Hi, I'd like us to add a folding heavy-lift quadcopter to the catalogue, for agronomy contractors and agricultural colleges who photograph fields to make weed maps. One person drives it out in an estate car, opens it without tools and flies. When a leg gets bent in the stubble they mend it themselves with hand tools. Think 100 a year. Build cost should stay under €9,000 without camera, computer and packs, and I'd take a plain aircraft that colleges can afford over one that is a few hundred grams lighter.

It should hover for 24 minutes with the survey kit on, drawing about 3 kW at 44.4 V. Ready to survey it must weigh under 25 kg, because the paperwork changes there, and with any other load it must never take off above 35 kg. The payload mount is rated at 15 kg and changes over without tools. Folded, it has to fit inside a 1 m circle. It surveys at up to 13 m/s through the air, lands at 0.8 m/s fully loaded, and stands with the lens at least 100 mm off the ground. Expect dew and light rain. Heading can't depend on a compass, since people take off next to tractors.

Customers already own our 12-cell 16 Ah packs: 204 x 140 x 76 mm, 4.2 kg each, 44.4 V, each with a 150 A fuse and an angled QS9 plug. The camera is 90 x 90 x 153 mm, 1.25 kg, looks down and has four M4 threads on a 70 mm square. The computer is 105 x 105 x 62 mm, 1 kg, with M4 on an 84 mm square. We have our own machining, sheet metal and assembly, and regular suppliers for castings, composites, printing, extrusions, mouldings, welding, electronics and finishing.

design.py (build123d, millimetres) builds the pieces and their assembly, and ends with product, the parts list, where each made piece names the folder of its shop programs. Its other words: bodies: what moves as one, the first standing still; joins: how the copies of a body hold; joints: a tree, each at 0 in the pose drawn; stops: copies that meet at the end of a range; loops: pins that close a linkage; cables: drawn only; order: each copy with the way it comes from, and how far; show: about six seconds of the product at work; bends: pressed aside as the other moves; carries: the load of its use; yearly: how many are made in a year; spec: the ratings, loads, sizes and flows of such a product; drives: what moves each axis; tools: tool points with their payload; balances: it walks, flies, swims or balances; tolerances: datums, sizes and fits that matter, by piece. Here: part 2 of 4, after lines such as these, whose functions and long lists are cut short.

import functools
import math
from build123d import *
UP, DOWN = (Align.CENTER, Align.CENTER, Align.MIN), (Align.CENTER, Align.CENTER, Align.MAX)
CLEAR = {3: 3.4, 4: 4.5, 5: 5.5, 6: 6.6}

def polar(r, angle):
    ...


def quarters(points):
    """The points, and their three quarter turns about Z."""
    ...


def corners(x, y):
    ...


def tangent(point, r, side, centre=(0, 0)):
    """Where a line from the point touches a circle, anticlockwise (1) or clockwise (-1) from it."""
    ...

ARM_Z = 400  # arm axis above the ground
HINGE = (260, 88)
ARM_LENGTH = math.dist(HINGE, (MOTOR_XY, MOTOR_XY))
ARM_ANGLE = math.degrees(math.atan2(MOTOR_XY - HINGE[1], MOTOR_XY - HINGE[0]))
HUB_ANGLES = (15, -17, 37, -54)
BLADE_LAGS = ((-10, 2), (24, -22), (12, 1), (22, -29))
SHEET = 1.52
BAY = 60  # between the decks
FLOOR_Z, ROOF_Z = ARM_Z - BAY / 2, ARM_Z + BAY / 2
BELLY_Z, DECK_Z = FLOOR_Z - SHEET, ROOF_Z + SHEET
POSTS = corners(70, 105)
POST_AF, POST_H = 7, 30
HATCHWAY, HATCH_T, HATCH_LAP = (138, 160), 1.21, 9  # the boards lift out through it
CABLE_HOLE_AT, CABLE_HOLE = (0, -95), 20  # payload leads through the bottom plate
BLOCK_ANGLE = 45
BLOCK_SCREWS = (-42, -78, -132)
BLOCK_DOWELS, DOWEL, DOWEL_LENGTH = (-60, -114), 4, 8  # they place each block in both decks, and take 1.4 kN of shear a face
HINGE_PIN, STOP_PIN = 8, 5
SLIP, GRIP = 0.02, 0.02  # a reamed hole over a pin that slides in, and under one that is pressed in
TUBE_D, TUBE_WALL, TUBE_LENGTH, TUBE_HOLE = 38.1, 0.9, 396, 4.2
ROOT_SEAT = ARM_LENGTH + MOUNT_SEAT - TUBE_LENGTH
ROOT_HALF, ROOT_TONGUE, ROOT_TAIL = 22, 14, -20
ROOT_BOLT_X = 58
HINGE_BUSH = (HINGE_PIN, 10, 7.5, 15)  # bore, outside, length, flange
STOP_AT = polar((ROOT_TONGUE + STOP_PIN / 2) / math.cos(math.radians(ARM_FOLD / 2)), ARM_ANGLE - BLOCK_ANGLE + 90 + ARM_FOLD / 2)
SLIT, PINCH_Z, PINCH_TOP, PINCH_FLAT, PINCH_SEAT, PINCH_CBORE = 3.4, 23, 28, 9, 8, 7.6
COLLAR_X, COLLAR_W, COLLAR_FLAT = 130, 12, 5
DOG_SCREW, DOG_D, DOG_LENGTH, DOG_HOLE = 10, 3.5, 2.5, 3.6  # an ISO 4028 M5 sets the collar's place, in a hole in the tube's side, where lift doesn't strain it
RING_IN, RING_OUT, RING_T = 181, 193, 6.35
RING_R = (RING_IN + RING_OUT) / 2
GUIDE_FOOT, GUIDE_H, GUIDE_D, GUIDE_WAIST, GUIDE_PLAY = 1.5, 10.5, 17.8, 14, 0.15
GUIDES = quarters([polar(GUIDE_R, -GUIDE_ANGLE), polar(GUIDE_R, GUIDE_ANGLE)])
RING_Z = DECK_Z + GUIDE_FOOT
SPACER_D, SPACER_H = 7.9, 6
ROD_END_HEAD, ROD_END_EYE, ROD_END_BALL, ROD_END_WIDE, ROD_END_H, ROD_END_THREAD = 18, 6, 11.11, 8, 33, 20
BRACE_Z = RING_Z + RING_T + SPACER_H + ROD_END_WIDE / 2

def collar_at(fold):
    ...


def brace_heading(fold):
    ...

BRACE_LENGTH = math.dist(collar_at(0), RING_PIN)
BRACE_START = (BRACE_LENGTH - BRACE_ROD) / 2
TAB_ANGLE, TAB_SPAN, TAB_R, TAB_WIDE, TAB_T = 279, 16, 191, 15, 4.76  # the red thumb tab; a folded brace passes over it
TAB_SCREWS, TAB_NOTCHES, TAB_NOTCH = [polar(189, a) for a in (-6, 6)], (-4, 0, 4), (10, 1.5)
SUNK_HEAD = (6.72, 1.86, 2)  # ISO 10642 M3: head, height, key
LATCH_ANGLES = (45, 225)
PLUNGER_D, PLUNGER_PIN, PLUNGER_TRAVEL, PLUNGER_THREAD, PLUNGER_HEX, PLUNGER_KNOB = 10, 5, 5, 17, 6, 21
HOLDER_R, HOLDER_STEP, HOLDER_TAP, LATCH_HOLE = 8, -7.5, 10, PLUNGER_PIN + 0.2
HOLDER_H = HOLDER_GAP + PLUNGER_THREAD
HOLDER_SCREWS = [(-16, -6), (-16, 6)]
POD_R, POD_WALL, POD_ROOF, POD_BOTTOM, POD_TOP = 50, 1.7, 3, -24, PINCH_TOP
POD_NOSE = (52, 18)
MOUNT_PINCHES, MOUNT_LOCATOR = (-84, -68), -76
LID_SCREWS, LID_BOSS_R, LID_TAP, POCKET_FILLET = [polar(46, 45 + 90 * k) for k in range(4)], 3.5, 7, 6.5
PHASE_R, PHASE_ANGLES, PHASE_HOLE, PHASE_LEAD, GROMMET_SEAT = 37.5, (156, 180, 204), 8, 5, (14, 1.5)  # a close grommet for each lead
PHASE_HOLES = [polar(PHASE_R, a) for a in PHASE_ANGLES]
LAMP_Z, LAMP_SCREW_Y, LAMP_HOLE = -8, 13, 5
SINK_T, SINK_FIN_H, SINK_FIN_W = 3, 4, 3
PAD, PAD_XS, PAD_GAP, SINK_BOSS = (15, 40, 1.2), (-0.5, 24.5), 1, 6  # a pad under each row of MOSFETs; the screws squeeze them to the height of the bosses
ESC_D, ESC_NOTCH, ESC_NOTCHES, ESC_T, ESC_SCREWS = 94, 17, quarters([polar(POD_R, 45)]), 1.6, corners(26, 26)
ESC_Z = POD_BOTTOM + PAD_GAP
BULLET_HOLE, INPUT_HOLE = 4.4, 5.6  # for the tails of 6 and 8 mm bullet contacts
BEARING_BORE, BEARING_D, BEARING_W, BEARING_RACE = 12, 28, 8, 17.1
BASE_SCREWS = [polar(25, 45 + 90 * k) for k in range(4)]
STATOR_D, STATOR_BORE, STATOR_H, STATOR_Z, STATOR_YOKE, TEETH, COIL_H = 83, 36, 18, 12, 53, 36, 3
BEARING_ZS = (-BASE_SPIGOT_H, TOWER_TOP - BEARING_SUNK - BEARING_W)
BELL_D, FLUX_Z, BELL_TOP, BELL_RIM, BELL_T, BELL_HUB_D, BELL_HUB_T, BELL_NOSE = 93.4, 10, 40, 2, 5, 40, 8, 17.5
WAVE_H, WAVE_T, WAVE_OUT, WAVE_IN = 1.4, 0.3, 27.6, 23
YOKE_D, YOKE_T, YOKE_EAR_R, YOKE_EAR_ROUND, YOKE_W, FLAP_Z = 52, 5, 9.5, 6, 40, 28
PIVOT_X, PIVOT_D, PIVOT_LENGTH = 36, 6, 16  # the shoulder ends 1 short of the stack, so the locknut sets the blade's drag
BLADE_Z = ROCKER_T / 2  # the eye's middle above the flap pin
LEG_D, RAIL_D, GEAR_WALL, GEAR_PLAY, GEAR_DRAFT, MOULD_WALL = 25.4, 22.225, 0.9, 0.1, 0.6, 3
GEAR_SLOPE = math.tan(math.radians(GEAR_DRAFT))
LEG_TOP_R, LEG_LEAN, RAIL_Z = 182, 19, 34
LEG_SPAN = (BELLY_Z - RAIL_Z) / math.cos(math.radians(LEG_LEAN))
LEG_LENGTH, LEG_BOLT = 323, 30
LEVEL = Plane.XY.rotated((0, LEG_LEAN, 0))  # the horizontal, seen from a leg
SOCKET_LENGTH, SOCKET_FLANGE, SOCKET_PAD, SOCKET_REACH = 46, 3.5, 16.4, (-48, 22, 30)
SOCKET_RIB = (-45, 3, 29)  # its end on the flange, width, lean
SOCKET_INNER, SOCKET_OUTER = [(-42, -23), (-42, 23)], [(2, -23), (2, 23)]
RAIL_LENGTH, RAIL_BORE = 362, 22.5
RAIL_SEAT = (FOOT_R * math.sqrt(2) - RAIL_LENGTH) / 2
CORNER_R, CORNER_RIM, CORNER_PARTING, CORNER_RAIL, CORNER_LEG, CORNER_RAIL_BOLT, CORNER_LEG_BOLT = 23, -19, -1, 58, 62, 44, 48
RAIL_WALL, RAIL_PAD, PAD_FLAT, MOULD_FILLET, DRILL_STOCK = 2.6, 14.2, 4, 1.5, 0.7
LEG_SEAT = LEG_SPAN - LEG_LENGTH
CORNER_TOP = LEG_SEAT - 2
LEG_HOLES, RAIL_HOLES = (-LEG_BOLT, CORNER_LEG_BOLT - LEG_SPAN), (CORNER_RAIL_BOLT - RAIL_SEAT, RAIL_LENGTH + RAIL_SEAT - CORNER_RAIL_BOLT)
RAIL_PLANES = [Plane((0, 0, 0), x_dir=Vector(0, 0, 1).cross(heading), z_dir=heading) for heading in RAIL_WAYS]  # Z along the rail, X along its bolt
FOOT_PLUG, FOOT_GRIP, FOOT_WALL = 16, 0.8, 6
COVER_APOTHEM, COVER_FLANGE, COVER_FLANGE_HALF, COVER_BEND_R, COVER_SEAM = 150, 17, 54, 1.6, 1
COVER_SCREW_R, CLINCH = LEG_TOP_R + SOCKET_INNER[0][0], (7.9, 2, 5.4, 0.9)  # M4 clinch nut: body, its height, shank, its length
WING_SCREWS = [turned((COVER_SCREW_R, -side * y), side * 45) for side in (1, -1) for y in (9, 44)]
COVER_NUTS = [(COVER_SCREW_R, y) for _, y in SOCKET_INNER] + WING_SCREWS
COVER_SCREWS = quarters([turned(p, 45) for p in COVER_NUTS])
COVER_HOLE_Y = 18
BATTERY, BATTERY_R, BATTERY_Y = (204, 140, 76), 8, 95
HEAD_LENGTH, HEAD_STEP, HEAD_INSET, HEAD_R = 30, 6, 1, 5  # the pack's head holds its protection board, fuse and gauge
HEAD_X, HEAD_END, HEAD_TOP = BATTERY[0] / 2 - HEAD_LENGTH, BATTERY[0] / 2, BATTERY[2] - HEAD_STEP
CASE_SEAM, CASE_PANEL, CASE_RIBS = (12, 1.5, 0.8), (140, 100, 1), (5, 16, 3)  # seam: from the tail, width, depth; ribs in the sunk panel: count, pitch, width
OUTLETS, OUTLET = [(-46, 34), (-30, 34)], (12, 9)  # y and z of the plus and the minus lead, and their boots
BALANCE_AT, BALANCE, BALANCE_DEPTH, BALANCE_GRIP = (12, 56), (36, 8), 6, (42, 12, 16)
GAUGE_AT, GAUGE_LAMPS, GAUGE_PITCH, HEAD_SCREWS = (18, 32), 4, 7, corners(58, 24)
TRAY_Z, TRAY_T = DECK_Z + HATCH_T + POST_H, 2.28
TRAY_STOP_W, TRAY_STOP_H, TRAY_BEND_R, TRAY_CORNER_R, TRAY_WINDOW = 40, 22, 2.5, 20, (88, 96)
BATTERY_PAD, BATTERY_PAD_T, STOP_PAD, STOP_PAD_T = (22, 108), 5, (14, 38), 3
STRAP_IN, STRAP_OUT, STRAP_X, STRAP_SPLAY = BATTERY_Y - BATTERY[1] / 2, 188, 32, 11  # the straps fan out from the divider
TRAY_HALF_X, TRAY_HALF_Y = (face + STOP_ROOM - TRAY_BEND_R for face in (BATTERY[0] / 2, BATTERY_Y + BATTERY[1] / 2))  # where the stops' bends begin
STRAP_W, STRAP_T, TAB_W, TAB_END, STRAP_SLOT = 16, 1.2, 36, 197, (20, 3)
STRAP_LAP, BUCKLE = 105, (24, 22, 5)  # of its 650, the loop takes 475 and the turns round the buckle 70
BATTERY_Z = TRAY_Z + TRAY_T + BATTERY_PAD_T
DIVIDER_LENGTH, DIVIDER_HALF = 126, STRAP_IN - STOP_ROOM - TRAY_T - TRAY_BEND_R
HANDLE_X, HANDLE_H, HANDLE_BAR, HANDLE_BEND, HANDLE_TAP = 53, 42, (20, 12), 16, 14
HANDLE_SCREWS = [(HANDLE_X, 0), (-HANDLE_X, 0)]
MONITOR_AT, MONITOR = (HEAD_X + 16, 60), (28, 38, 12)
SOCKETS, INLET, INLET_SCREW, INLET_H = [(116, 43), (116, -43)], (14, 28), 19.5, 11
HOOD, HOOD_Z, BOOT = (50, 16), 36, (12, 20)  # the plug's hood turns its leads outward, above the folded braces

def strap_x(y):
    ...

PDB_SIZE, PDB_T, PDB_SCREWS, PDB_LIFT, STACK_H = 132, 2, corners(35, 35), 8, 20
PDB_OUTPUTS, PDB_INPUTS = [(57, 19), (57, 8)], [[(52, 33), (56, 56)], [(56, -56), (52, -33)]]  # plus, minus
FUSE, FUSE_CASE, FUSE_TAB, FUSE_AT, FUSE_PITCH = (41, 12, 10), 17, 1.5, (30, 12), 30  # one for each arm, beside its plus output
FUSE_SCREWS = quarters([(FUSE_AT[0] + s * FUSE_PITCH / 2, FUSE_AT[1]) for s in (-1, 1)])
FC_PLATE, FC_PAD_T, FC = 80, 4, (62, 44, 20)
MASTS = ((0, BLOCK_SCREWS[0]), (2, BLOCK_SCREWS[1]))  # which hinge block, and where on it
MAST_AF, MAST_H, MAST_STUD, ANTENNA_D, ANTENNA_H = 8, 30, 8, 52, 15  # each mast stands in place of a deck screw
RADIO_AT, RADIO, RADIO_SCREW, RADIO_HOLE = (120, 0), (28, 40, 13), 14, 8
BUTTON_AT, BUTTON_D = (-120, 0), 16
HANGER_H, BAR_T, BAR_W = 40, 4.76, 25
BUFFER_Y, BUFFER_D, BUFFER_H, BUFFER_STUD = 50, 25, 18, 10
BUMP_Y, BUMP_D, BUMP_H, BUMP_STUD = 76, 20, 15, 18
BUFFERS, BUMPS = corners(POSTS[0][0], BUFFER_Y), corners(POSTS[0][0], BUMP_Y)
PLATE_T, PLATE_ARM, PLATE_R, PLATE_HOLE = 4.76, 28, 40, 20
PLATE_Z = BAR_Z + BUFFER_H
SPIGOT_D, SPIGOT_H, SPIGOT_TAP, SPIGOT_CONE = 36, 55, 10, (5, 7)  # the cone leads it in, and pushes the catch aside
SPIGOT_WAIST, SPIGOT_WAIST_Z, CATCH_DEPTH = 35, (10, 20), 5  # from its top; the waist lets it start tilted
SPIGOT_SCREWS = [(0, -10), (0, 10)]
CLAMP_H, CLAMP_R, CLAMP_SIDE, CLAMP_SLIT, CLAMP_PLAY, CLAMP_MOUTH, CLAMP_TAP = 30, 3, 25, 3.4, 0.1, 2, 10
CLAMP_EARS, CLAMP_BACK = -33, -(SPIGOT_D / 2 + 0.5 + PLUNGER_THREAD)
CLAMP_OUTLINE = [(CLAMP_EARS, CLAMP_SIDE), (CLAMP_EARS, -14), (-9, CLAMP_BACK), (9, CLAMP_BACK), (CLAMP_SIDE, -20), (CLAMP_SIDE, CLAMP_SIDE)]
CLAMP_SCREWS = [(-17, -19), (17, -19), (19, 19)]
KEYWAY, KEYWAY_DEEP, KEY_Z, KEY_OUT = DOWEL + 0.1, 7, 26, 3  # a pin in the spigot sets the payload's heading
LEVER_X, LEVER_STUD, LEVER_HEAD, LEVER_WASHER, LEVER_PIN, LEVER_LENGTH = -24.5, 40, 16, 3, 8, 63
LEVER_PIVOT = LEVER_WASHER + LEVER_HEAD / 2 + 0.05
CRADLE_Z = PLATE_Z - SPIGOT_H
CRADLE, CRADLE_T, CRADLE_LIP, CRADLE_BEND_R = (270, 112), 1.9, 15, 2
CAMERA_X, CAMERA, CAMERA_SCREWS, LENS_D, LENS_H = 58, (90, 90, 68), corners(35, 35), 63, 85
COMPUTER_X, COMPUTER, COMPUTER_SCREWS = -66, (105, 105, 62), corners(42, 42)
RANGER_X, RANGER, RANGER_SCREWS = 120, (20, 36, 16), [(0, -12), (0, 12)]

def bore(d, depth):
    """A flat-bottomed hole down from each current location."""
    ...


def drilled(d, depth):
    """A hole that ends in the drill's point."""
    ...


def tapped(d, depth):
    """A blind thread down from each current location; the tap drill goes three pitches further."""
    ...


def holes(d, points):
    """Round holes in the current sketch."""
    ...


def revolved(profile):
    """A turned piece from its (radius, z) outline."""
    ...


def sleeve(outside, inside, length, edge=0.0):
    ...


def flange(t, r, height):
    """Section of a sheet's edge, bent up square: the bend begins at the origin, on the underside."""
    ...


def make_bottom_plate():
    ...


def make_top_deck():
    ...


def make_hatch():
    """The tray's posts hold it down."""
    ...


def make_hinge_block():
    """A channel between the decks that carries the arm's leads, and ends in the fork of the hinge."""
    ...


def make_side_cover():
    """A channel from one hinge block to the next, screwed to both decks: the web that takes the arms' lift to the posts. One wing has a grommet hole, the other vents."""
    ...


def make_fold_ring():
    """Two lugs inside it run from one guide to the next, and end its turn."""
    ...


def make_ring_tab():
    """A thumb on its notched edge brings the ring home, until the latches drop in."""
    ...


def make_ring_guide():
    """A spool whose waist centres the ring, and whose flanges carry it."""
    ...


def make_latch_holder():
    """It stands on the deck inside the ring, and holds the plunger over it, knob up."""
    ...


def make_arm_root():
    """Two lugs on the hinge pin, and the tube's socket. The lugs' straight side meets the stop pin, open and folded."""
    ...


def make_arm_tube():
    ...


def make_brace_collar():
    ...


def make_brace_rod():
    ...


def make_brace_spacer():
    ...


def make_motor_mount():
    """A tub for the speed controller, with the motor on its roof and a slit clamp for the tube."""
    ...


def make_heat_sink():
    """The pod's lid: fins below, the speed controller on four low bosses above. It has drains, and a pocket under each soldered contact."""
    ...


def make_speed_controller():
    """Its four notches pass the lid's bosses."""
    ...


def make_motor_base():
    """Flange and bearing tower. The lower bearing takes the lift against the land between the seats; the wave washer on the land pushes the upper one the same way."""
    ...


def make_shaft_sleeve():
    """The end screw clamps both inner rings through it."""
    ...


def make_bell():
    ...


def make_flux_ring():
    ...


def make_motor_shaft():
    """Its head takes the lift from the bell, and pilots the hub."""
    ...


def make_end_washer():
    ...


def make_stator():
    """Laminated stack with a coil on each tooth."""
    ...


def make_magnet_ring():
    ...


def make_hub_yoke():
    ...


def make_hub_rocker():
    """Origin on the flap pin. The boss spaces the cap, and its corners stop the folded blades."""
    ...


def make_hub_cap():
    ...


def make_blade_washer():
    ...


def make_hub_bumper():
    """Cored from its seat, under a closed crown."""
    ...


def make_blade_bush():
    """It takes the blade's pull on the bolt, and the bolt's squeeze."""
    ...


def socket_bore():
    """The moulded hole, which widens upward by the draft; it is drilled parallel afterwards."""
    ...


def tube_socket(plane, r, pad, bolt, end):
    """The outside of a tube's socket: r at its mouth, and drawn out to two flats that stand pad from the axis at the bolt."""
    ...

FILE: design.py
def leg_socket_moulding():
    """Z runs up the leg, from where its axis meets the bottom plate. A rib ties the barrel to the flange's inner end."""
    (back, front, side), (rib_end, rib_w, rib_lean), above = SOCKET_REACH, SOCKET_RIB, 20
    down = Plane((0, 0, above), x_dir=(1, 0, 0), z_dir=(0, 0, -1))
    barrel = tube_socket(down.rotated((0, 0, 90)), LEG_D / 2 + MOULD_WALL - 0.3, SOCKET_PAD, above + LEG_BOLT, above + SOCKET_LENGTH)
    with BuildPart() as rib:
        with BuildSketch(down):
            Rectangle(-back, rib_w, align=(Align.MAX, Align.CENTER))
        extrude(amount=above + SOCKET_LENGTH, taper=GEAR_DRAFT)
        split(bisect_by=Plane(LEVEL.from_local_coords((rib_end, 0, 0))).rotated((0, 90 - rib_lean, 0)), keep=Keep.TOP)
    with BuildPart() as socket:
        with BuildSketch(down):
            with Locations(((back + front) / 2, 0)):
                RectangleRounded(front - back, 2 * side, 7)
        extrude(amount=2 * above, taper=GEAR_DRAFT)
        plate = split(bisect_by=LEVEL.offset(-SOCKET_FLANGE), keep=Keep.TOP)
        add([barrel, rib.part])
        fillet([e for e in new_edges(plate, barrel, rib.part, combined=socket.part) if LEVEL.to_local_coords(e @ 0.5).Z < -SOCKET_FLANGE / 2], MOULD_FILLET)
        split(bisect_by=LEVEL, keep=Keep.BOTTOM)
        add(socket_bore(), mode=Mode.SUBTRACT)
    return socket.part


def make_leg_socket():
    with BuildPart() as socket:
        add(leg_socket_moulding())
        Hole((LEG_D + GEAR_PLAY) / 2)
        with Locations(LEVEL):
            with Locations(*SOCKET_INNER, *SOCKET_OUTER):
                bore(CLEAR[4], SOCKET_FLANGE)
        with Locations(Plane((0, 0, -LEG_BOLT), z_dir=(0, 1, 0))):
            Hole(TUBE_HOLE / 2)
    return socket.part


def make_leg():
    """Its mitred end bears on the bottom plate."""
    with BuildPart() as leg:
        with BuildSketch(Plane.XY.offset(-LEG_LENGTH)):
            Circle(LEG_D / 2)
            Circle(LEG_D / 2 - GEAR_WALL, mode=Mode.SUBTRACT)
        extrude(amount=LEG_LENGTH + LEG_D)
        split(bisect_by=LEVEL, keep=Keep.BOTTOM)
        with Locations(*[Plane((0, 0, z), z_dir=(0, 1, 0)) for z in LEG_HOLES]):
            Hole(TUBE_HOLE / 2)
    return leg.part


def make_rail():
    with BuildPart() as rail:
        add(sleeve(RAIL_D, RAIL_D - 2 * GEAR_WALL, RAIL_LENGTH))
        with Locations(*[Plane((0, 0, z), z_dir=(1, 0, 0)) for z in RAIL_HOLES]):
            Hole(TUBE_HOLE / 2)
    return rail.part


def corner_cone(r, top, taper):
    """A body that has this radius at the parting."""
    with BuildPart() as cone:
        with Locations((0, 0, CORNER_RIM)):
            Cone(*(r - taper * (z - CORNER_PARTING) * GEAR_SLOPE for z in (CORNER_RIM, top)), top - CORNER_RIM, align=UP)
    return cone.part


def corner_cup(wall=0.0):
    """The corner's body; with a wall, the room inside it."""
    with BuildPart() as cup:
        add(corner_cone(CORNER_R - wall, CORNER_TOP - wall, 1))
        fillet(cup.edges().sort_by(Axis.Z)[-1], MOULD_FILLET if wall else MOULD_WALL)
    return cup.part


def saddle(plane, r, half, flat):
    """An arch along a rail; its cheeks stand half from the axis, and are flat from that height down."""
    right = [(half + CORNER_R * GEAR_SLOPE, -CORNER_R), (half - flat * GEAR_SLOPE, flat)]
    right += [tangent(right[1], r, 1)] if half > r else []
    left = [(-x, y) for x, y in reversed(right)]
    with BuildPart() as arch:
        with BuildSketch(plane):
            with BuildLine():
                Polyline(*left, *right)
                ThreePointArc(right[-1], (0, r), left[0])
            make_face()
        extrude(amount=CORNER_RAIL)
    return arch.part


def rail_room(plane):
    """The groove that a rail lies in, up to the cup's wall."""
    with BuildPart() as room:
        groove = add(saddle(plane, RAIL_BORE / 2, RAIL_BORE / 2, 0))
        wall = add(corner_cone(CORNER_R, CORNER_TOP, -1), mode=Mode.SUBTRACT)
        fillet([e for e in new_edges(groove, wall, combined=room.part) if (e @ 0.5).Z > CORNER_RIM / 2], MOULD_FILLET)
    return room.part


def corner_bore():
    """The leg's moulded hole, which is drilled parallel afterwards."""
    with BuildPart() as core:
        with BuildSketch(Plane((0, 0, CORNER_LEG), z_dir=(0, 0, -1))):
            Circle((LEG_D + GEAR_PLAY) / 2 - DRILL_STOCK)
        extrude(amount=CORNER_LEG, taper=GEAR_DRAFT)
    return core.part


def corner_moulding():
    """A cup, Z up the leg, with the leg's socket and a saddle over each rail; the foot plugs its mouth."""
    parting = Plane.XY.offset(CORNER_PARTING)
    with BuildPart() as corner:
        add(corner_cup())
        for branch in (tube_socket(Plane.XY.rotated((0, 0, 90)), LEG_D / 2 + MOULD_WALL, SOCKET_PAD, CORNER_LEG_BOLT, CORNER_LEG),
                       *(saddle(plane, RAIL_BORE / 2 + RAIL_WALL, RAIL_PAD, PAD_FLAT) for plane in RAIL_PLANES)):
            before = corner.part
            add(branch)
            fillet([e for e in new_edges(before, branch, combined=corner.part) if (e @ 0.5).Z > CORNER_RIM / 2], MOULD_FILLET)
        split(bisect_by=parting, keep=Keep.TOP)
        add(corner_cone(CORNER_R, CORNER_PARTING, -1))
        add([corner_cup(MOULD_WALL), corner_bore(), *(rail_room(plane) for plane in RAIL_PLANES)], mode=Mode.SUBTRACT)
    return corner.part


def make_gear_corner():
    """The leg bears on the ledge that the drill leaves. A cross bolt holds it, and one draws each saddle's cheeks on to its rail."""
    with BuildPart() as corner:
        add(corner_moulding())
        with Locations((0, 0, CORNER_LEG)):
            drilled(LEG_D + GEAR_PLAY, CORNER_LEG - LEG_SEAT)
        with Locations(Plane((0, 0, CORNER_LEG_BOLT), z_dir=(0, 1, 0)), *[Plane(plane.z_dir * CORNER_RAIL_BOLT, z_dir=plane.x_dir) for plane in RAIL_PLANES]):
            Cylinder(CLEAR[4] / 2, 2 * SOCKET_PAD + 2, mode=Mode.SUBTRACT)
    return corner.part


def make_foot():
    """A dome about the corner's centre, so that it stands at any lean. Its skirt cushions the corner's rim in a landing."""
    plug, hollow, bowl, top = CORNER_R - MOULD_WALL + FOOT_GRIP, CORNER_R - FOOT_WALL, RAIL_Z - FOOT_WALL, CORNER_RIM + FOOT_PLUG
    outer, inner = (CORNER_R, -math.sqrt(RAIL_Z**2 - CORNER_R**2)), (hollow, -math.sqrt(bowl**2 - hollow**2))
    with BuildPart() as foot:
        with BuildSketch(Plane.XZ):
            with BuildLine():
                RadiusArc((0, -RAIL_Z), outer, -RAIL_Z)
                Polyline(outer, (CORNER_R, CORNER_RIM), (plug, CORNER_RIM), (plug, top - 2), (plug - 1.5, top), (hollow + 0.5, top), inner)
                RadiusArc(inner, (0, -bowl), bowl)
                Line((0, -bowl), (0, -RAIL_Z))
            make_face()
        revolve(axis=Axis.Z)
    return foot.part


# ---- Battery tray


def tray_flat():
    """The part of the tray that stays flat: it reaches out to the chassis' rim in four tabs for the straps."""
    with BuildSketch() as flat:
        RectangleRounded(2 * TRAY_HALF_X, 2 * TRAY_HALF_Y, TRAY_CORNER_R)
        with Locations((strap_x(STRAP_OUT), 0), (-strap_x(STRAP_OUT), 0)):
            RectangleRounded(TAB_W, 2 * TAB_END, 5)
        with Locations((0, BATTERY_Y), (0, -BATTERY_Y)):
            RectangleRounded(*TRAY_WINDOW, 8, mode=Mode.SUBTRACT)
        with Locations(*corners(STRAP_X, STRAP_IN - STRAP_T / 2), *corners(strap_x(STRAP_OUT), STRAP_OUT + STRAP_T / 2)):
            SlotOverall(*STRAP_SLOT, mode=Mode.SUBTRACT)
        holes(CLEAR[4], POSTS)
        holes(CLEAR[5], HANDLE_SCREWS)
    return flat.sketch


def make_battery_tray():
    """Each pack lies between two end stops, a side stop and the divider."""
    with BuildPart() as tray:
        extrude(tray_flat(), amount=TRAY_T)
        with BuildSketch(*[Plane((x, y, 0), x_dir=(x, 0, 0), z_dir=(0, -x, 0)) for x, y in corners(TRAY_HALF_X, BATTERY_Y)]):
            add(flange(TRAY_T, TRAY_BEND_R, TRAY_STOP_H))
        extrude(amount=TRAY_STOP_W / 2, both=True)
        with BuildSketch(*[Plane((0, s * TRAY_HALF_Y, 0), x_dir=(0, s, 0), z_dir=(s, 0, 0)) for s in (1, -1)]):
            add(flange(TRAY_T, TRAY_BEND_R, TRAY_STOP_H))
        extrude(amount=TRAY_STOP_W / 2, both=True)
    return tray.part


def make_battery_pad():
    with BuildPart() as pad:
        with BuildSketch():
            RectangleRounded(*BATTERY_PAD, 4)
            holes(10, [(0, POSTS[0][1] - BATTERY_Y)])
        extrude(amount=BATTERY_PAD_T)
    return pad.part


def make_stop_pad():
    with BuildPart() as pad:
        with BuildSketch():
            RectangleRounded(*STOP_PAD, 2)
        extrude(amount=STOP_PAD_T)
    return pad.part


def divider_flat():
    with BuildSketch() as flat:
        RectangleRounded(DIVIDER_LENGTH, 2 * DIVIDER_HALF, 8)
        holes(CLEAR[5], HANDLE_SCREWS)
    return flat.sketch


def make_battery_divider():
    """Its two stops set the packs apart, and it spreads the handle's pull into the tray."""
    with BuildPart() as divider:
        extrude(divider_flat(), amount=TRAY_T)
        with BuildSketch(*[Plane((0, s * DIVIDER_HALF, 0), x_dir=(0, s, 0), z_dir=(s, 0, 0)) for s in (1, -1)]):
            add(flange(TRAY_T, TRAY_BEND_R, TRAY_STOP_H))
        extrude(amount=TRAY_STOP_W / 2, both=True)
    return divider.part


# ---- Avionics


def make_distribution_board():
    with BuildPart() as board:
        with BuildSketch():
            RectangleRounded(PDB_SIZE, PDB_SIZE, 5)
            holes(3.2, PDB_SCREWS)
            holes(BULLET_HOLE, quarters(PDB_OUTPUTS))
            holes(INPUT_HOLE, PDB_INPUTS[0] + PDB_INPUTS[1])
            holes(CLEAR[5], FUSE_SCREWS)
        extrude(amount=PDB_T)
    return board.part


def make_controller_plate():
    with BuildPart() as plate:
        with BuildSketch():
            RectangleRounded(FC_PLATE, FC_PLATE, 5)
            holes(CLEAR[3], PDB_SCREWS)
            holes(24, [(0, 0)])
        extrude(amount=SHEET)
    return plate.part


def make_controller_pad():
    with BuildPart() as pad:
        with BuildSketch():
            RectangleRounded(FC[0] - 4, FC[1] - 4, 3)
            holes(24, [(0, 0)])
        extrude(amount=FC_PAD_T)
    return pad.part


# ---- Payload mount


def make_isolator_bar():
    with BuildPart() as bar:
        with BuildSketch():
            SlotCenterToCenter(2 * POSTS[0][1], BAR_W, rotation=90)
            holes(CLEAR[4], [(0, s * y) for s in (-1, 1) for y in (POSTS[0][1], BUFFER_Y)])
            holes(CLEAR[6], [(0, s * BUMP_Y) for s in (-1, 1)])
        extrude(amount=-BAR_T)
    return bar.part


def make_payload_plate():
    """Each arm lies on a buffer, and reaches over a bump stop. The spigot seats against its middle."""
    with BuildPart() as plate:
        with BuildSketch():
            Circle(PLATE_R)
            for end in BUFFERS[:2] + BUMPS[:2]:
                SlotCenterPoint((0, 0), end, PLATE_ARM)
            with Locations(*corners(POSTS[0][0], (BUFFER_Y + BUMP_Y) / 2)):
                Rectangle(PLATE_ARM, BUMP_Y - BUFFER_Y)
            holes(CLEAR[4], BUFFERS + CLAMP_SCREWS)
            holes(PLATE_HOLE, [(0, 0)])
        extrude(amount=PLATE_T)
    return plate.part


def make_payload_clamp():
    """The catch clicks into the spigot when its pin is home in the keyway; the cam lever then closes the slit."""
    r, middle = (SPIGOT_D + CLAMP_PLAY) / 2, -CLAMP_H / 2
    with BuildPart() as clamp:
        with BuildSketch() as plan:
            Polygon(*CLAMP_OUTLINE, align=None)
            fillet(plan.vertices(), CLAMP_R)
            Circle(r, mode=Mode.SUBTRACT)
            Rectangle(BAY, CLAMP_SLIT, align=(Align.MAX, Align.CENTER), mode=Mode.SUBTRACT)
        extrude(amount=-CLAMP_H)
        with Locations((0, 0, -CLAMP_H)):
            Cone(r + CLAMP_MOUTH, r, CLAMP_MOUTH, align=UP, mode=Mode.SUBTRACT)
            Box(BAY, KEYWAY, KEYWAY_DEEP, align=(Align.MIN, Align.CENTER, Align.MIN), mode=Mode.SUBTRACT)
        with Locations(*CLAMP_SCREWS):
            tapped(4, CLAMP_TAP)
        with Locations(Plane((LEVER_X, CLAMP_SIDE, middle), z_dir=(0, 1, 0))):
            bore(CLEAR[6], CLAMP_SIDE)
            bore(6, CLAMP_SIDE - CLAMP_BACK)
        with Locations(Plane((0, CLAMP_BACK, middle), z_dir=(0, -1, 0))):
            bore(PLUNGER_D, -CLAMP_BACK)
    return clamp.part


def spigot_outline():
    """(radius, z) from the top down: cone, a short land, the waist and the long land."""
    r, waist, (inset, cone), (upper, lower) = SPIGOT_D / 2, SPIGOT_WAIST / 2, SPIGOT_CONE, SPIGOT_WAIST_Z
    return [(radius, SPIGOT_H - down) for radius, down in ((r - inset, 0), (r, cone), (r, upper), (waist, upper + 1.5), (waist, lower - 1.5), (r, lower))]


def make_payload_spigot():
    with BuildPart() as spigot:
        add(revolved([(0, SPIGOT_H), *spigot_outline(), (SPIGOT_D / 2, 0), (0, 0)]))
        with Locations(Plane((0, -SPIGOT_WAIST / 2, SPIGOT_H - CLAMP_H / 2), z_dir=(0, -1, 0))):
            bore(LATCH_HOLE, CATCH_DEPTH)
        with Locations(Plane((SPIGOT_D / 2, 0, SPIGOT_H - KEY_Z), z_dir=(1, 0, 0))):
            bore(DOWEL - GRIP, DOWEL_LENGTH - KEY_OUT + 1)
        with Locations(*[Plane((x, y, 0), z_dir=(0, 0, -1)) for x, y in SPIGOT_SCREWS]):
            tapped(5, SPIGOT_TAP)
    return spigot.part


def cradle_flat():
    with BuildSketch() as flat:
        Rectangle(*CRADLE)
        holes(CLEAR[5], SPIGOT_SCREWS)
        holes(CLEAR[4], [(CAMERA_X + x, y) for x, y in CAMERA_SCREWS] + [(COMPUTER_X + x, y) for x, y in COMPUTER_SCREWS])
        holes(CLEAR[3], [(RANGER_X + x, y) for x, y in RANGER_SCREWS])
        holes(56, [(CAMERA_X + 4, 0), (COMPUTER_X, 0)])
    return flat.sketch


def make_payload_cradle():
    """A shallow channel, its lips turned down; the top face lies on z = 0."""
    with BuildPart() as cradle:
        extrude(cradle_flat(), amount=-CRADLE_T)
        with BuildSketch(*[Plane((0, s * CRADLE[1] / 2, 0), x_dir=(0, s, 0), z_dir=(-s, 0, 0)) for s in (-1, 1)]):
            add(flange(CRADLE_T, CRADLE_BEND_R, CRADLE_LIP))
        extrude(amount=CRADLE[0] / 2, both=True)
    return cradle.part


# ---- Bought parts

CAP_HEADS = {3: (5.5, 3, 2.5), 4: (7, 4, 3), 5: (8.5, 5, 4)}  # ISO 4762: head, height, key
BUTTON_HEADS = {3: (5.7, 1.65, 2), 4: (7.6, 2.2, 2.5), 5: (9.5, 2.75, 3)}  # ISO 7380
LOCKNUTS = {4: (7, 3.2, 5), 5: (8, 4.7, 6.2), 6: (10, 5.2, 7)}  # ISO 10511: across flats, hexagon, height
WASHERS = {4: (9, 4.3, 0.8), 5: (10, 5.3, 1), 6: (12, 6.4, 1.6)}  # ISO 7089
SHOULDER_SCREWS = {5: (4, 8, 9, 4), 6: (5, 9.5, 10, 4.5), 8: (6, 11, 13, 5.5)}  # thread, its length, head, its height


def keyed(screw, top, key, depth):
    with BuildPart() as piece:
        add(screw)
        with BuildSketch(Plane.XY.offset(top)):
            RegularPolygon(key / 2, 6, major_radius=False)
        extrude(amount=-depth, mode=Mode.SUBTRACT)
    return piece.part


def shank(d, length):
    return [(0, -length), (0.38 * d, -length), (d / 2, 0.12 * d - length), (d / 2, 0)]


@functools.cache
def make_cap_screw(d, length):
    head, high, key = CAP_HEADS[d]
    return keyed(revolved(shank(d, length) + [(head / 2, 0), (head / 2, 0.9 * high), (0.45 * head, high), (0, high)]), high, key, 0.55 * high)


@functools.cache
def make_button_screw(d, length):
    head, high, key = BUTTON_HEADS[d]
    with BuildPart() as screw:
        with BuildSketch(Plane.XZ):
            with BuildLine():
                Polyline((0.25 * head, high), (0, high), *shank(d, length), (head / 2, 0), (head / 2, 0.15 * high))
                RadiusArc((head / 2, 0.15 * high), (0.25 * head, high), -0.6 * head)
            make_face()
        revolve(axis=Axis.Z)
    return keyed(screw.part, high, key, 0.6 * high)


def make_sunk_screw(length):
    """Origin in the head's top face."""
    head, high, key = SUNK_HEAD
    return keyed(revolved(shank(3, length)[:3] + [(1.5, -high), (head / 2, 0), (0, 0)]), 0, key, 0.6 * high)


@functools.cache
def make_shoulder_screw(d, length):
    """Origin under the head."""
    thread, stud, head, high = SHOULDER_SCREWS[d]
    return keyed(revolved(shank(thread, length + stud)[:3] + [(thread / 2, -length), (d / 2 - 0.01, -length), (d / 2 - 0.01, 0), (head / 2, 0), (head / 2, high), (0, high)]),
                 high, d / 2, high / 2)


def make_dog_screw():
    """Origin at its shoulder."""
    top = DOG_SCREW - DOG_LENGTH
    return keyed(revolved([(0, -DOG_LENGTH), (DOG_D / 2, -DOG_LENGTH), (DOG_D / 2, 0), (2.5, 0), (2.5, top), (0, top)]), top, 2.5, 3)


def make_lever_stud():
    """Stud, thrust washer and cross pin of the cam lever; the washer bears on z = 0."""
    with BuildPart() as stud:
        add(revolved(shank(6, LEVER_STUD) + [(LEVER_HEAD / 2, 0), (LEVER_HEAD / 2, LEVER_WASHER), (3, LEVER_WASHER), (3, LEVER_PIVOT), (0, LEVER_PIVOT)]))
        with Locations(Plane((0, 0, LEVER_PIVOT), z_dir=(0, 1, 0))):
            Cylinder(LEVER_PIN / 2, LEVER_HEAD)
    return stud.part


def make_clamp_lever():
    """Shut, past its dead centre."""
    r = LEVER_HEAD / 2
    with BuildPart() as lever:
        with BuildSketch(Plane.XZ):
            with Locations((0, LEVER_PIVOT)):
                Circle(r)
                Polygon((0, 0), (2 * r, r - 6), (LEVER_LENGTH, r - 3), (LEVER_LENGTH, r), (0, r), align=None)
                Circle(LEVER_PIN / 2 + 0.03, mode=Mode.SUBTRACT)
        extrude(amount=r, both=True)
        with Locations((0, 0, LEVER_PIVOT)):
            Box(LEVER_HEAD + 1, 6.4, 2 * LEVER_HEAD, mode=Mode.SUBTRACT)
    return lever.part


def make_clinch_nut():
    """The sheet lies from z = 0 down."""
    body, high, neck, long = CLINCH
    return revolved([(2, -long), (neck / 2, -long), (neck / 2, 0), (body / 2, 0), (body / 2, high), (2, high)])


@functools.cache
def make_nut(d, flats, hexagon, height=0):
    with BuildPart() as nut:
        with BuildSketch():
            RegularPolygon(flats / 2, 6, major_radius=False)
        extrude(amount=hexagon)
        if height:
            Cylinder(0.46 * flats, height, align=UP)
        Hole(d / 2)
    return nut.part


def make_locknut(d):
    return make_nut(d, *LOCKNUTS[d])


@functools.cache
def make_standoff(d, flats, length, stud=0):
    """A hexagon from z = 0 up, tapped at the top; below it has a stud or a second thread."""
    with BuildPart() as post:
        with BuildSketch():
            RegularPolygon(flats / 2, 6, major_radius=False)
        extrude(amount=length)
        with Locations((0, 0, length)):
            bore(d, min(3 * d, length))
        Cylinder(d / 2, stud or 3 * d, align=DOWN if stud else UP, mode=Mode.ADD if stud else Mode.SUBTRACT)
    return post.part


@functools.cache
def make_pin(d, length):
    r, end = d / 2, d / 10
    return revolved([(0, 0), (r - end, 0), (r, end), (r, length - end), (r - end, length), (0, length)])


def make_thermal_pad():
    with BuildPart() as pad:
        Box(*PAD)
    return pad.part


@functools.cache
def make_flanged_bush(shaft, outside, length, rim):
    """The flange, 1 thick, lies on z = 0."""
    return revolved([(shaft / 2 + 0.02, 1 - length), (outside / 2 - 0.3, 1 - length), (outside / 2, 1.8 - length), (outside / 2, 0), (rim / 2, 0), (rim / 2, 1), (shaft / 2 + 0.02, 1)])


@functools.cache
def make_grommet(hole, inside, rim):
    """The panel lies from z = 0 down."""
    r, panel = rim / 2, 1.5
    return revolved([(inside / 2, -panel - 2), (r - 1, -panel - 2), (r, -panel), (hole / 2, -panel), (hole / 2, 0), (r, 0), (r - 1, 2), (inside / 2, 2)])


def make_wave_washer():
    def wave(r):
        return Edge.make_spline([(*polar(r, a), (WAVE_H - WAVE_T) / 2 * (1 + math.cos(math.radians(3 * a)))) for a in range(0, 360, 10)], periodic=True)

    with BuildPart() as washer:
        extrude(Face.make_surface_from_curves(wave(WAVE_IN / 2), wave(WAVE_OUT / 2)), amount=WAVE_T, dir=(0, 0, 1))
    return washer.part


def make_rod_end_body():
    """The ball's bore runs along z, the stud along +x."""
    with BuildPart() as body:
        Cylinder(ROD_END_HEAD / 2, ROD_END_EYE)
        fillet(body.edges().filter_by(GeomType.CIRCLE), 0.9)
        with Locations(Plane.YZ.offset(ROD_END_BALL / 2 + 1)):
            Cylinder(2.5, ROD_END_H - ROD_END_BALL / 2 - 1, align=UP)
        Sphere(ROD_END_BALL / 2 + 0.03, mode=Mode.SUBTRACT)
    return body.part


def make_rod_end_ball():
    with BuildPart() as ball:
        Sphere(ROD_END_BALL / 2)
        Box(ROD_END_HEAD, ROD_END_HEAD, ROD_END_WIDE, mode=Mode.INTERSECT)
        Hole(2.5)
    return ball.part


def make_plunger_body():
    """The hexagon seats on z = 0, thread and pin point down."""
    with BuildPart() as body:
        Cylinder(PLUNGER_D / 2, PLUNGER_THREAD, align=DOWN)
        with BuildSketch():
            RegularPolygon(6.5, 6, major_radius=False)
        extrude(amount=PLUNGER_HEX)
        Hole(PLUNGER_PIN / 2 + 0.03)
    return body.part


def make_plunger_pin():
    r, tip, low, knob = PLUNGER_PIN / 2, -PLUNGER_THREAD - PLUNGER_TRAVEL, PLUNGER_HEX + 0.3, PLUNGER_KNOB / 2
    return revolved([(0, tip), (r - 0.4, tip), (r, tip + 0.4), (r, low), (6.5, low), (6.5, low + 6), (knob, low + 12), (knob, low + 15), (6, low + 20), (0, low + 20)])


def make_button_body():
    r = BUTTON_D / 2
    with BuildPart() as body:
        add(revolved([(0, -26), (r - 1, -26), (r - 1, -15), (r, -15), (r, 0), (r + 1, 0), (r + 1, 1.2), (r + 0.2, 2), (6.1, 2), (6.1, -3.1), (0, -3.1)]))
        with Locations((-4, 0, -26), (4, 0, -26)):
            Box(0.5, 2.8, 7, align=DOWN)
    return body.part


def make_button_cap():
    return revolved([(0, -0.5), (6, -0.5), (6, 2), (5.7, 2.3), (0, 2.3)])


def make_buffer():
    """Gel between two steel plates, each with a stud; as it stands under camera and computer."""
    with BuildPart() as buffer:
        Cylinder(BUFFER_D / 2, BUFFER_H, align=UP)
        with Locations((0, 0, BUFFER_H / 2)):
            Cylinder(4 / 2, BUFFER_H + 2 * BUFFER_STUD)
    return buffer.part


def make_bump_stop():
    with BuildPart() as stop:
        Cylinder(BUMP_D / 2, BUMP_H, align=UP)
        fillet(stop.edges().sort_by(Axis.Z)[-1], 2)
        Cylinder(6 / 2, BUMP_STUD, align=DOWN)
    return stop.part


def cased(size, r, screws=(), d=3, deep=6):
    """A unit's case standing on z = 0, with tapped holes in that face."""
    with BuildPart() as case:
        with BuildSketch():
            RectangleRounded(*size[:2], r)
        extrude(amount=size[2])
        chamfer(case.edges().group_by(Axis.Z)[-1], r / 3)
        for at in screws:
            with Locations(at):
                Cylinder(d / 2, deep, align=UP, mode=Mode.SUBTRACT)
    return case.part


def make_battery():
    """The case with its cells: a seam at the tail cap, and a sunk, ribbed panel on top."""
    (length, width, height), (tail, seam, deep), (count, pitch, rib) = BATTERY, CASE_SEAM, CASE_RIBS
    with BuildPart() as pack:
        with BuildSketch(Plane((HEAD_X, 0, height / 2), x_dir=(0, 1, 0), z_dir=(1, 0, 0))):
            RectangleRounded(width, height, BATTERY_R)
        extrude(amount=HEAD_LENGTH - length)
        fillet(pack.edges().group_by(Axis.X)[0], HEAD_R)
        with BuildSketch(Plane((tail - length / 2, 0, height / 2), x_dir=(0, 1, 0), z_dir=(1, 0, 0))):
            Rectangle(2 * width, 2 * height)
            RectangleRounded(width - 2 * deep, height - 2 * deep, BATTERY_R - deep, mode=Mode.SUBTRACT)
        extrude(amount=seam, mode=Mode.SUBTRACT)
        with BuildSketch(Plane.XY.offset(height)):
            with Locations(((tail - HEAD_LENGTH) / 2, 0)):
                RectangleRounded(*CASE_PANEL[:2], 6)
                with GridLocations(0, pitch, 1, count):
                    SlotOverall(CASE_PANEL[0] - pitch, rib, mode=Mode.SUBTRACT)
        extrude(amount=-CASE_PANEL[2], mode=Mode.SUBTRACT)
    return pack.part


def make_battery_head():
    """Its end has the boots of both leads, the balance socket, and the gauge's lamps and button."""
    end = Plane.YZ.offset(HEAD_END)
    with BuildPart() as head:
        with BuildSketch(Plane.YZ.offset(HEAD_X)):
            RectangleRounded(BATTERY[1] - 2 * HEAD_INSET, HEAD_TOP, BATTERY_R, align=(Align.CENTER, Align.MIN))
        extrude(amount=HEAD_LENGTH)
        fillet(head.edges().group_by(Axis.X)[-1], HEAD_R)
        with BuildSketch(end):
            with Locations(*OUTLETS):
                Circle(OUTLET[0] / 2)
        extrude(amount=OUTLET[1], taper=10)
        with BuildSketch(end):
            with Locations(BALANCE_AT):
                Rectangle(*BALANCE)
        extrude(amount=-BALANCE_DEPTH, mode=Mode.SUBTRACT)
        with BuildSketch(end):
            with Locations(*[(y, z + HEAD_TOP / 2) for y, z in HEAD_SCREWS]):
                Circle(3)
            with Locations(GAUGE_AT):
                with GridLocations(GAUGE_PITCH, 0, GAUGE_LAMPS, 1):
                    Circle(2)
                with Locations((GAUGE_LAMPS * GAUGE_PITCH - 4, 0)):
                    Circle(5)
        extrude(amount=-1.5, mode=Mode.SUBTRACT)
    return head.part


def make_balance_plug():
    """Its nose goes into the socket, from z = 0 down."""
    with BuildPart() as plug:
        Box(BALANCE[0], BALANCE[1] + 2 * GRIP, BALANCE_DEPTH, align=DOWN)
        with BuildSketch():
            RectangleRounded(*BALANCE_GRIP[:2], 2)
        extrude(amount=BALANCE_GRIP[2])
        chamfer(plug.edges().group_by(Axis.Z)[-1], 1.5)
    return plug.part


def make_cell_monitor():
    """A case with a sunk display, and the buzzer's opening."""
    with BuildPart() as monitor:
        add(cased(MONITOR, 3))
        with BuildSketch(Plane.XY.offset(MONITOR[2])):
            with Locations((0, -5)):
                RectangleRounded(18, 18, 1)
            with Locations((0, 11)):
                Circle(2.5)
        extrude(amount=-0.8, mode=Mode.SUBTRACT)
    return monitor.part

def make_carry_handle():
    """A bow of oval section, standing on z = 0."""
    wide, thick = HANDLE_BAR
    with BuildPart() as handle:
        with BuildLine() as bow:
            FilletPolyline(*[(s * HANDLE_X, 0, z) for s, z in ((-1, 0), (-1, HANDLE_H - thick / 2), (1, HANDLE_H - thick / 2), (1, 0))], radius=HANDLE_BEND)
        with BuildSketch():
            with Locations((-HANDLE_X, 0)):
                SlotOverall(wide, thick, rotation=90)
        sweep(path=bow.line)
        with Locations(*HANDLE_SCREWS):
            Cylinder(5 / 2, HANDLE_TAP, align=UP, mode=Mode.SUBTRACT)
    return handle.part


def make_strap(side):
    """A loop over the pack and under the tray; its tail turns in the buckle, and lies back on the loop. z = 0 is the tray's underside; side is the way that it fans out along X."""
    top, edge, turn = BATTERY_Z + BATTERY[2] - TRAY_Z, BATTERY_Y + BATTERY[1] / 2 - 2, STRAP_IN + BATTERY_R + BUCKLE[1] / 2
    ys = (STRAP_IN - 2 * STRAP_T, STRAP_OUT + 2 * STRAP_T)
    with BuildPart() as strap:
        with BuildSketch(Plane.YZ):
            with BuildLine():
                FilletPolyline((STRAP_IN, 0), (STRAP_OUT, 0), (STRAP_OUT, TRAY_T + 2), (edge, top), (STRAP_IN, top), radius=[0.3, 0.3, 2, BATTERY_R, BATTERY_R], close=True)
            inside = make_face(mode=Mode.PRIVATE)
            offset(inside, amount=STRAP_T, mode=Mode.ADD)
            add(inside, mode=Mode.SUBTRACT)
            with Locations((turn, top + STRAP_T)):
                Rectangle(STRAP_LAP, STRAP_T, align=Align.MIN)
        extrude(amount=side * TRAY_HALF_X)
        with BuildSketch():
            Polygon(*[(side * strap_x(y) + half, y) for half, way in ((STRAP_W / 2, 1), (-STRAP_W / 2, -1)) for y in ys[::way]], align=None)
        extrude(amount=2 * top, both=True, mode=Mode.INTERSECT)
        with BuildSketch(Plane((side * strap_x(turn), turn, top + STRAP_T / 2)).rotated((0, 0, -side * STRAP_SPLAY))):
            RectangleRounded(*BUCKLE[:2], 3)
            with GridLocations(0, BUCKLE[1] / 2 - 1, 1, 2):
                RectangleRounded(STRAP_W + 1, BUCKLE[1] / 2 - 5, 1, mode=Mode.SUBTRACT)
        extrude(amount=BUCKLE[2])
    return strap.part


def make_battery_socket():
    """Two-pole panel socket; its flange lies under the deck, on z = 0."""
    with BuildPart() as socket:
        with BuildSketch():
            SlotOverall(2 * INLET_SCREW + 9, INLET[0] + 4, rotation=90)
            holes(3, [(0, INLET_SCREW), (0, -INLET_SCREW)])
        extrude(amount=-5)
        with BuildSketch():
            RectangleRounded(INLET[0] + 2.4, INLET[1] + 2.4, 1)
            RectangleRounded(*INLET, 1, mode=Mode.SUBTRACT)
        extrude(amount=INLET_H)
        with Locations((0, INLET[1] / 4, -5), (0, -INLET[1] / 4, -5)):
            Cylinder(4, 5, align=DOWN)
    return socket.part


def make_battery_plug():
    """Angled: its hood points along +X, and has grooves for the fingers."""
    (long, high), (thick, wide) = HOOD, (v + 2.4 for v in INLET)
    with BuildPart() as plug:
        with BuildSketch():
            RectangleRounded(INLET[0] + 2 * GRIP, INLET[1], 1)
        extrude(amount=INLET_H)
        with BuildSketch(Plane.XY.offset(INLET_H)):
            RectangleRounded(thick, wide, 3)
        extrude(amount=HOOD_Z - INLET_H)
        with BuildSketch(Plane.YZ.offset(-thick / 2)):
            with Locations((0, HOOD_Z)):
                RectangleRounded(wide + 1, high, 4)
        extrude(amount=long)
        with Locations((long / 2 - thick / 2 + 4, 0, HOOD_Z + high / 2)):
            with GridLocations(5, 0, 4, 1):
                Box(2, wide - 10, 2, mode=Mode.SUBTRACT)
    return plug.part


def make_plug_boot():
    """The plus lead's strain relief."""
    wide, long = BOOT
    return revolved([(3.1, 0), (wide / 2, 0), (wide / 2, long / 2), (4.2, long), (3.1, long)])


def make_arm_fuse():
    """Two tabs to bolt down, and the case between them."""
    long, wide, high = FUSE
    with BuildPart() as fuse:
        with BuildSketch():
            SlotOverall(long, wide)
            holes(5.3, [(-FUSE_PITCH / 2, 0), (FUSE_PITCH / 2, 0)])
        extrude(amount=FUSE_TAB)
        Box(FUSE_CASE, wide, high, align=UP)
    return fuse.part


def make_antenna():
    with BuildPart() as puck:
        Cylinder(ANTENNA_D / 2, ANTENNA_H, align=UP)
        fillet(puck.edges().sort_by(Axis.Z)[-1], 8)
        Cylinder(2.5, 7, align=DOWN)
    return puck.part


def make_radio():
    with BuildPart() as radio:
        add(cased(RADIO, 3, [(0, RADIO_SCREW), (0, -RADIO_SCREW)]))
        with Locations((7, 0, RADIO[2])):
            Cylinder(4, 12, align=UP)
            Cone(3, 2, 60, align=UP)
    return radio.part


def make_lamp():
    """Its back lies on z = 0."""
    with BuildPart() as lamp:
        with BuildSketch():
            RectangleRounded(18, 2 * POD_NOSE[1], 5)
            holes(CLEAR[3], [(0, LAMP_SCREW_Y), (0, -LAMP_SCREW_Y)])
        extrude(amount=4)
        Cylinder(8.5, 20, align=UP)
        fillet(lamp.edges().sort_by(Axis.Z)[-1], 6)
    return lamp.part


def make_camera():
    with BuildPart() as camera:
        add(cased(CAMERA, 8, CAMERA_SCREWS, 4, 8))
        with Locations((0, 0, CAMERA[2])):
            Cylinder(LENS_D / 2, LENS_H, align=UP)
            Cylinder(LENS_D / 2 + 6, 14, align=UP)
        with Locations((0, 0, CAMERA[2] + LENS_H)):
            bore(LENS_D - 8, 6)
    return camera.part


def make_computer():
    with BuildPart() as computer:
        add(cased(COMPUTER, 6, COMPUTER_SCREWS, 4, 8))
        with Locations((0, 0, COMPUTER[2])):
            with GridLocations(0, 9, 1, 10):
                Box(COMPUTER[0], 5, 14, align=DOWN, mode=Mode.SUBTRACT)
    return computer.part


def make_rangefinder():
    with BuildPart() as ranger:
        add(cased(RANGER, 3, RANGER_SCREWS))
        with Locations((0, 8, RANGER[2]), (0, -8, RANGER[2])):
            bore(11, 2)
    return ranger.part


# ---- Where the copies stand

FLIP, TO_X, TO_Y, FROM_Y = Rot(180, 0, 0), Rot(0, 90, 0), Rot(-90, 0, 0), Rot(90, 0, 0)  # +Z of a part to -Z, +X, +Y, -Y
QUARTER = [Rot(0, 0, 90 * k) for k in range(4)]
BLOCKS = [q * Pos(*HINGE, ARM_Z) * Rot(0, 0, BLOCK_ANGLE) for q in QUARTER]
ARMS = [q * Pos(*HINGE, ARM_Z) * Rot(0, 0, ARM_ANGLE) for q in QUARTER]
PODS = [arm * Pos(ARM_LENGTH, 0, 0) for arm in ARMS]
MOTORS = [pod * Pos(0, 0, POD_TOP) for pod in PODS]
ROTORS = [Pos(motor.position) * Rot(0, 0, angle) for motor, angle in zip(MOTORS, HUB_ANGLES)]
ROCKERS = [rotor * Pos(0, 0, BELL_TOP + FLAP_Z) for rotor in ROTORS]
PIVOTS = [rocker * Rot(0, 0, 180 * i) * Pos(PIVOT_X, 0, 0) for rocker in ROCKERS for i in range(2)]
BLADES = [pivot * Pos(0, 0, BLADE_Z) * Rot(0, 0, BLADE_LAGS[n // 2][n % 2]) for n, pivot in enumerate(PIVOTS)]
BRACES = [q * Pos(*collar_at(0), BRACE_Z) * Rot(0, 0, brace_heading(0)) for q in QUARTER]
EYES = [brace * end for brace in BRACES for end in (Location(), Pos(BRACE_LENGTH, 0, 0) * Rot(0, 0, 180))]  # on the arm, on the ring
LEG_TOPS = [q * Rot(0, 0, 45) * Pos(LEG_TOP_R, 0, BELLY_Z) for q in QUARTER]
LEGS = [top * Rot(0, -LEG_LEAN, 0) for top in LEG_TOPS]
FEET = [leg * Pos(0, 0, -LEG_SPAN) for leg in LEGS]
RAILS = [foot * Location(RAIL_PLANES[0].offset(RAIL_SEAT)) for foot in FEET]
LATCHES = [Rot(0, 0, a) * Pos(RING_R, 0, DECK_Z) for a in LATCH_ANGLES]
RING_TAB = Rot(0, 0, TAB_ANGLE) * Pos(0, 0, RING_Z + RING_T)
MAST_PLACES = [BLOCKS[k] * Pos(x, 0, DECK_Z - ARM_Z) for k, x in MASTS]
GROMMETS = [*(q * Pos(COVER_APOTHEM, COVER_HOLE_Y, ARM_Z) * TO_X for q in QUARTER), Pos(*CABLE_HOLE_AT, FLOOR_Z)]
CLINCH_PLACES = [q * Rot(0, 0, 45) * Pos(*p, ARM_Z) * side * Pos(0, 0, SHEET - BAY / 2) for q in QUARTER for side in (Location(), FLIP) for p in COVER_NUTS]
LEVER, CATCH = Pos(LEVER_X, CLAMP_SIDE, PLATE_Z - CLAMP_H / 2) * TO_Y, Pos(0, CLAMP_BACK, PLATE_Z - CLAMP_H / 2) * FROM_Y
STOP_PADS = [Pos(TRAY_HALF_X, BATTERY_Y), Pos(TRAY_HALF_X, -BATTERY_Y), Pos(0, TRAY_HALF_Y) * Rot(0, 0, 90)]
PACKS = [Pos(0, s * BATTERY_Y, BATTERY_Z) for s in (1, -1)]
BALANCE_PLACES = [pack * Location(Plane((HEAD_END, *BALANCE_AT), x_dir=(0, 1, 0), z_dir=(1, 0, 0))) for pack in PACKS]
HUNG_Z = CRADLE_Z - CRADLE_T

if __name__ == "__main__":
    block, stop_pin, cover, guide, holder = make_hinge_block(), make_pin(STOP_PIN, BAY), make_side_cover(), make_ring_guide(), make_latch_holder()
    plunger, plunger_pin, dowel, clinch_nut, dog_screw = make_plunger_body(), make_plunger_pin(), make_pin(DOWEL, DOWEL_LENGTH), make_clinch_nut(), make_dog_screw()
    root, tube, collar, mount, lamp = make_arm_root(), make_arm_tube(), make_brace_collar(), make_motor_mount(), make_lamp()
    sink, thermal_pad, controller = make_heat_sink(), make_thermal_pad(), make_speed_controller()
    rod, spacer, rod_end, ball = make_brace_rod(), make_brace_spacer(), make_rod_end_body(), make_rod_end_ball()
    base, stator, shaft_sleeve, wave_washer = make_motor_base(), make_stator(), make_shaft_sleeve(), make_wave_washer()
    outer_ring, inner_ring = sleeve(BEARING_D, BEARING_RACE + 0.1, BEARING_W, 0.3), sleeve(BEARING_RACE, BEARING_BORE, BEARING_W)
    bell, flux_ring, magnets, shaft, end_washer = make_bell(), make_flux_ring(), make_magnet_ring(), make_motor_shaft(), make_end_washer()
    yoke, rocker, cap, washer, bumper, blade_bush = make_hub_yoke(), make_hub_rocker(), make_hub_cap(), make_blade_washer(), make_hub_bumper(), make_blade_bush()
    leg_socket, leg, rail, corner, foot = make_leg_socket(), make_leg(), make_rail(), make_gear_corner(), make_foot()
    battery, battery_head, battery_pad, stop_pad, socket, plug = make_battery(), make_battery_head(), make_battery_pad(), make_stop_pad(), make_battery_socket(), make_battery_plug()
    antenna, bar, buffer, bump_stop, balance_plug = make_antenna(), make_isolator_bar(), make_buffer(), make_bump_stop(), make_balance_plug()

    assembly = Compound(children=[
        Pos(0, 0, BELLY_Z) * make_bottom_plate(),  # Bottom plate-1
        Pos(0, 0, ROOF_Z) * make_top_deck(),  # Top deck-1
        *[b * block for b in BLOCKS],  # Hinge block
        *[b * Pos(*STOP_AT, -BAY / 2) * stop_pin for b in BLOCKS],  # Stop pin
        *[b * side * Pos(x, 0, BELLY_Z - ARM_Z) * dowel for b in BLOCKS for side in (Location(), FLIP) for x in BLOCK_DOWELS],  # Block dowel
        *[b * Pos(x, 0, BELLY_Z - ARM_Z) * FLIP * make_button_screw(5, 8) for b in BLOCKS for x in BLOCK_SCREWS],  # Belly screw
        *[b * Pos(x, 0, DECK_Z - ARM_Z) * make_button_screw(5, 8) for k, b in enumerate(BLOCKS) for x in BLOCK_SCREWS if (k, x) not in MASTS],  # Deck screw
        *[q * Rot(0, 0, 45) * Pos(0, 0, ARM_Z) * cover for q in QUARTER],  # Side cover
        *[at * clinch_nut for at in CLINCH_PLACES],  # Cover nut
        *[at * make_grommet(CABLE_HOLE, 15, 25) for at in GROMMETS],  # Grommet
        *[q * Rot(0, 0, 45) * Pos(*p, BELLY_Z) * FLIP * make_button_screw(4, 8) for q in QUARTER for p in WING_SCREWS],  # Lower cover screw
        *[Pos(*p, DECK_Z) * make_button_screw(4, 8) for p in COVER_SCREWS],  # Upper cover screw
        *[Pos(*p, FLOOR_Z) * make_standoff(4, POST_AF, BAY) for p in POSTS],  # Bay post
        Pos(0, 0, DECK_Z) * make_hatch(),  # Hatch-1
        *[Pos(*p, DECK_Z + HATCH_T) * make_standoff(4, POST_AF, POST_H, 8) for p in POSTS],  # Tray post
        *[Pos(*p, BELLY_Z) * FLIP * make_standoff(4, POST_AF, HANGER_H, 8) for p in POSTS],  # Hanger post
        Pos(0, 0, RING_Z) * make_fold_ring(),  # Fold ring-1
        RING_TAB * make_ring_tab(),  # Ring tab-1
        *[RING_TAB * Pos(*p, TAB_T) * make_sunk_screw(10) for p in TAB_SCREWS],  # Tab screw
        *[Pos(*p, DECK_Z) * guide for p in GUIDES],  # Ring guide
        *[Pos(*p, DECK_Z + GUIDE_H) * make_button_screw(4, 20) for p in GUIDES],  # Guide screw
        *[Pos(*p, ROOF_Z) * FLIP * make_locknut(4) for p in GUIDES],  # Guide nut
        *[at * holder for at in LATCHES],  # Latch holder
        *[at * Pos(*p, -SHEET) * FLIP * make_button_screw(4, 10) for at in LATCHES for p in HOLDER_SCREWS],  # Holder screw
        *[at * Pos(0, 0, HOLDER_H) * plunger for at in LATCHES],  # Latch body
        *[at * Pos(0, 0, HOLDER_H) * plunger_pin for at in LATCHES],  # Latch pin
        *[a * Pos(0, 0, BAY / 2) * make_shoulder_screw(HINGE_PIN, BAY) for a in ARMS],  # Hinge pin
        *[a * Pos(0, 0, -BAY / 2) * FLIP * sleeve(*WASHERS[6]) for a in ARMS],  # Hinge washer
        *[a * Pos(0, 0, -BAY / 2 - WASHERS[6][2]) * FLIP * make_locknut(6) for a in ARMS],  # Hinge nut
        *[a * root for a in ARMS],  # Arm root
        *[a * way * Pos(0, 0, ROOT_HALF) * make_flanged_bush(*HINGE_BUSH) for a in ARMS for way in (Location(), FLIP)],  # Hinge bush
        *[a * Pos(ROOT_SEAT, 0, 0) * tube for a in ARMS],  # Arm tube
        *[a * Pos(ROOT_BOLT_X, 0, ROOT_HALF) * make_cap_screw(4, 50) for a in ARMS],  # Root bolt
        *[a * Pos(ROOT_BOLT_X, 0, -ROOT_HALF) * FLIP * make_locknut(4) for a in ARMS],  # Root nut
        *[a * Pos(COLLAR_X, 0, 0) * collar for a in ARMS],  # Brace collar
        *[a * Pos(COLLAR_X, TUBE_D / 2, 0) * TO_Y * dog_screw for a in ARMS],  # Dog screw
        *[a * Pos(COLLAR_X, PINCH_SEAT, -PINCH_Z) * TO_Y * make_cap_screw(4, 20) for a in ARMS],  # Collar screw
        *[b * Pos(BRACE_START, 0, 0) * rod for b in BRACES],  # Brace rod
        *[e * rod_end for e in EYES],  # Rod end
        *[e * ball for e in EYES],  # Rod end ball
        *[e * Pos(BRACE_START - 2.5, 0, 0) * TO_X * make_nut(5, 8, 2.5) for e in EYES],  # Jam nut
        *[e * Pos(0, 0, -ROD_END_WIDE / 2 - SPACER_H) * spacer for e in EYES],  # Brace spacer
        *[e * Pos(0, 0, ROD_END_WIDE / 2) * make_button_screw(5, 20) for e in EYES],  # Brace screw
        *[p * mount for p in PODS],  # Motor mount
        *[p * Pos(x, PINCH_SEAT, PINCH_Z) * TO_Y * make_cap_screw(4, 20) for p in PODS for x in MOUNT_PINCHES],  # Pinch screw
        *[p * Pos(MOUNT_LOCATOR, 0, POD_BOTTOM) * FLIP * make_button_screw(4, 8) for p in PODS],  # Locating screw
        *[p * Pos(*at, POD_TOP - GROMMET_SEAT[1]) * make_grommet(PHASE_HOLE, PHASE_LEAD, 12) for p in PODS for at in PHASE_HOLES],  # Pod grommet
        *[p * Pos(POD_NOSE[0], 0, LAMP_Z) * TO_X * lamp for p in PODS],  # Lamp
        *[p * Pos(POD_NOSE[0] + 4, s * LAMP_SCREW_Y, LAMP_Z) * TO_X * make_button_screw(3, 8) for p in PODS for s in (-1, 1)],  # Lamp screw
        *[p * Pos(0, 0, POD_BOTTOM) * sink for p in PODS],  # Heat sink
        *[p * Pos(*at, POD_BOTTOM - SINK_T) * FLIP * make_button_screw(3, 8) for p in PODS for at in LID_SCREWS],  # Lid screw
        *[p * Pos(x, 0, POD_BOTTOM + PAD_GAP / 2) * thermal_pad for p in PODS for x in PAD_XS],  # Thermal pad
        *[p * Pos(0, 0, ESC_Z) * controller for p in PODS],  # Speed controller
        *[p * Pos(*at, ESC_Z + ESC_T) * make_button_screw(3, 5) for p in PODS for at in ESC_SCREWS],  # Board screw
        *[m * base for m in MOTORS],  # Motor base
        *[m * Pos(*at, -POD_ROOF) * FLIP * make_cap_screw(4, 10) for m in MOTORS for at in BASE_SCREWS],  # Motor screw
        *[m * Pos(0, 0, STATOR_Z) * stator for m in MOTORS],  # Stator
        *[m * Pos(0, 0, z) * outer_ring for m in MOTORS for z in BEARING_ZS],  # Bearing outer ring
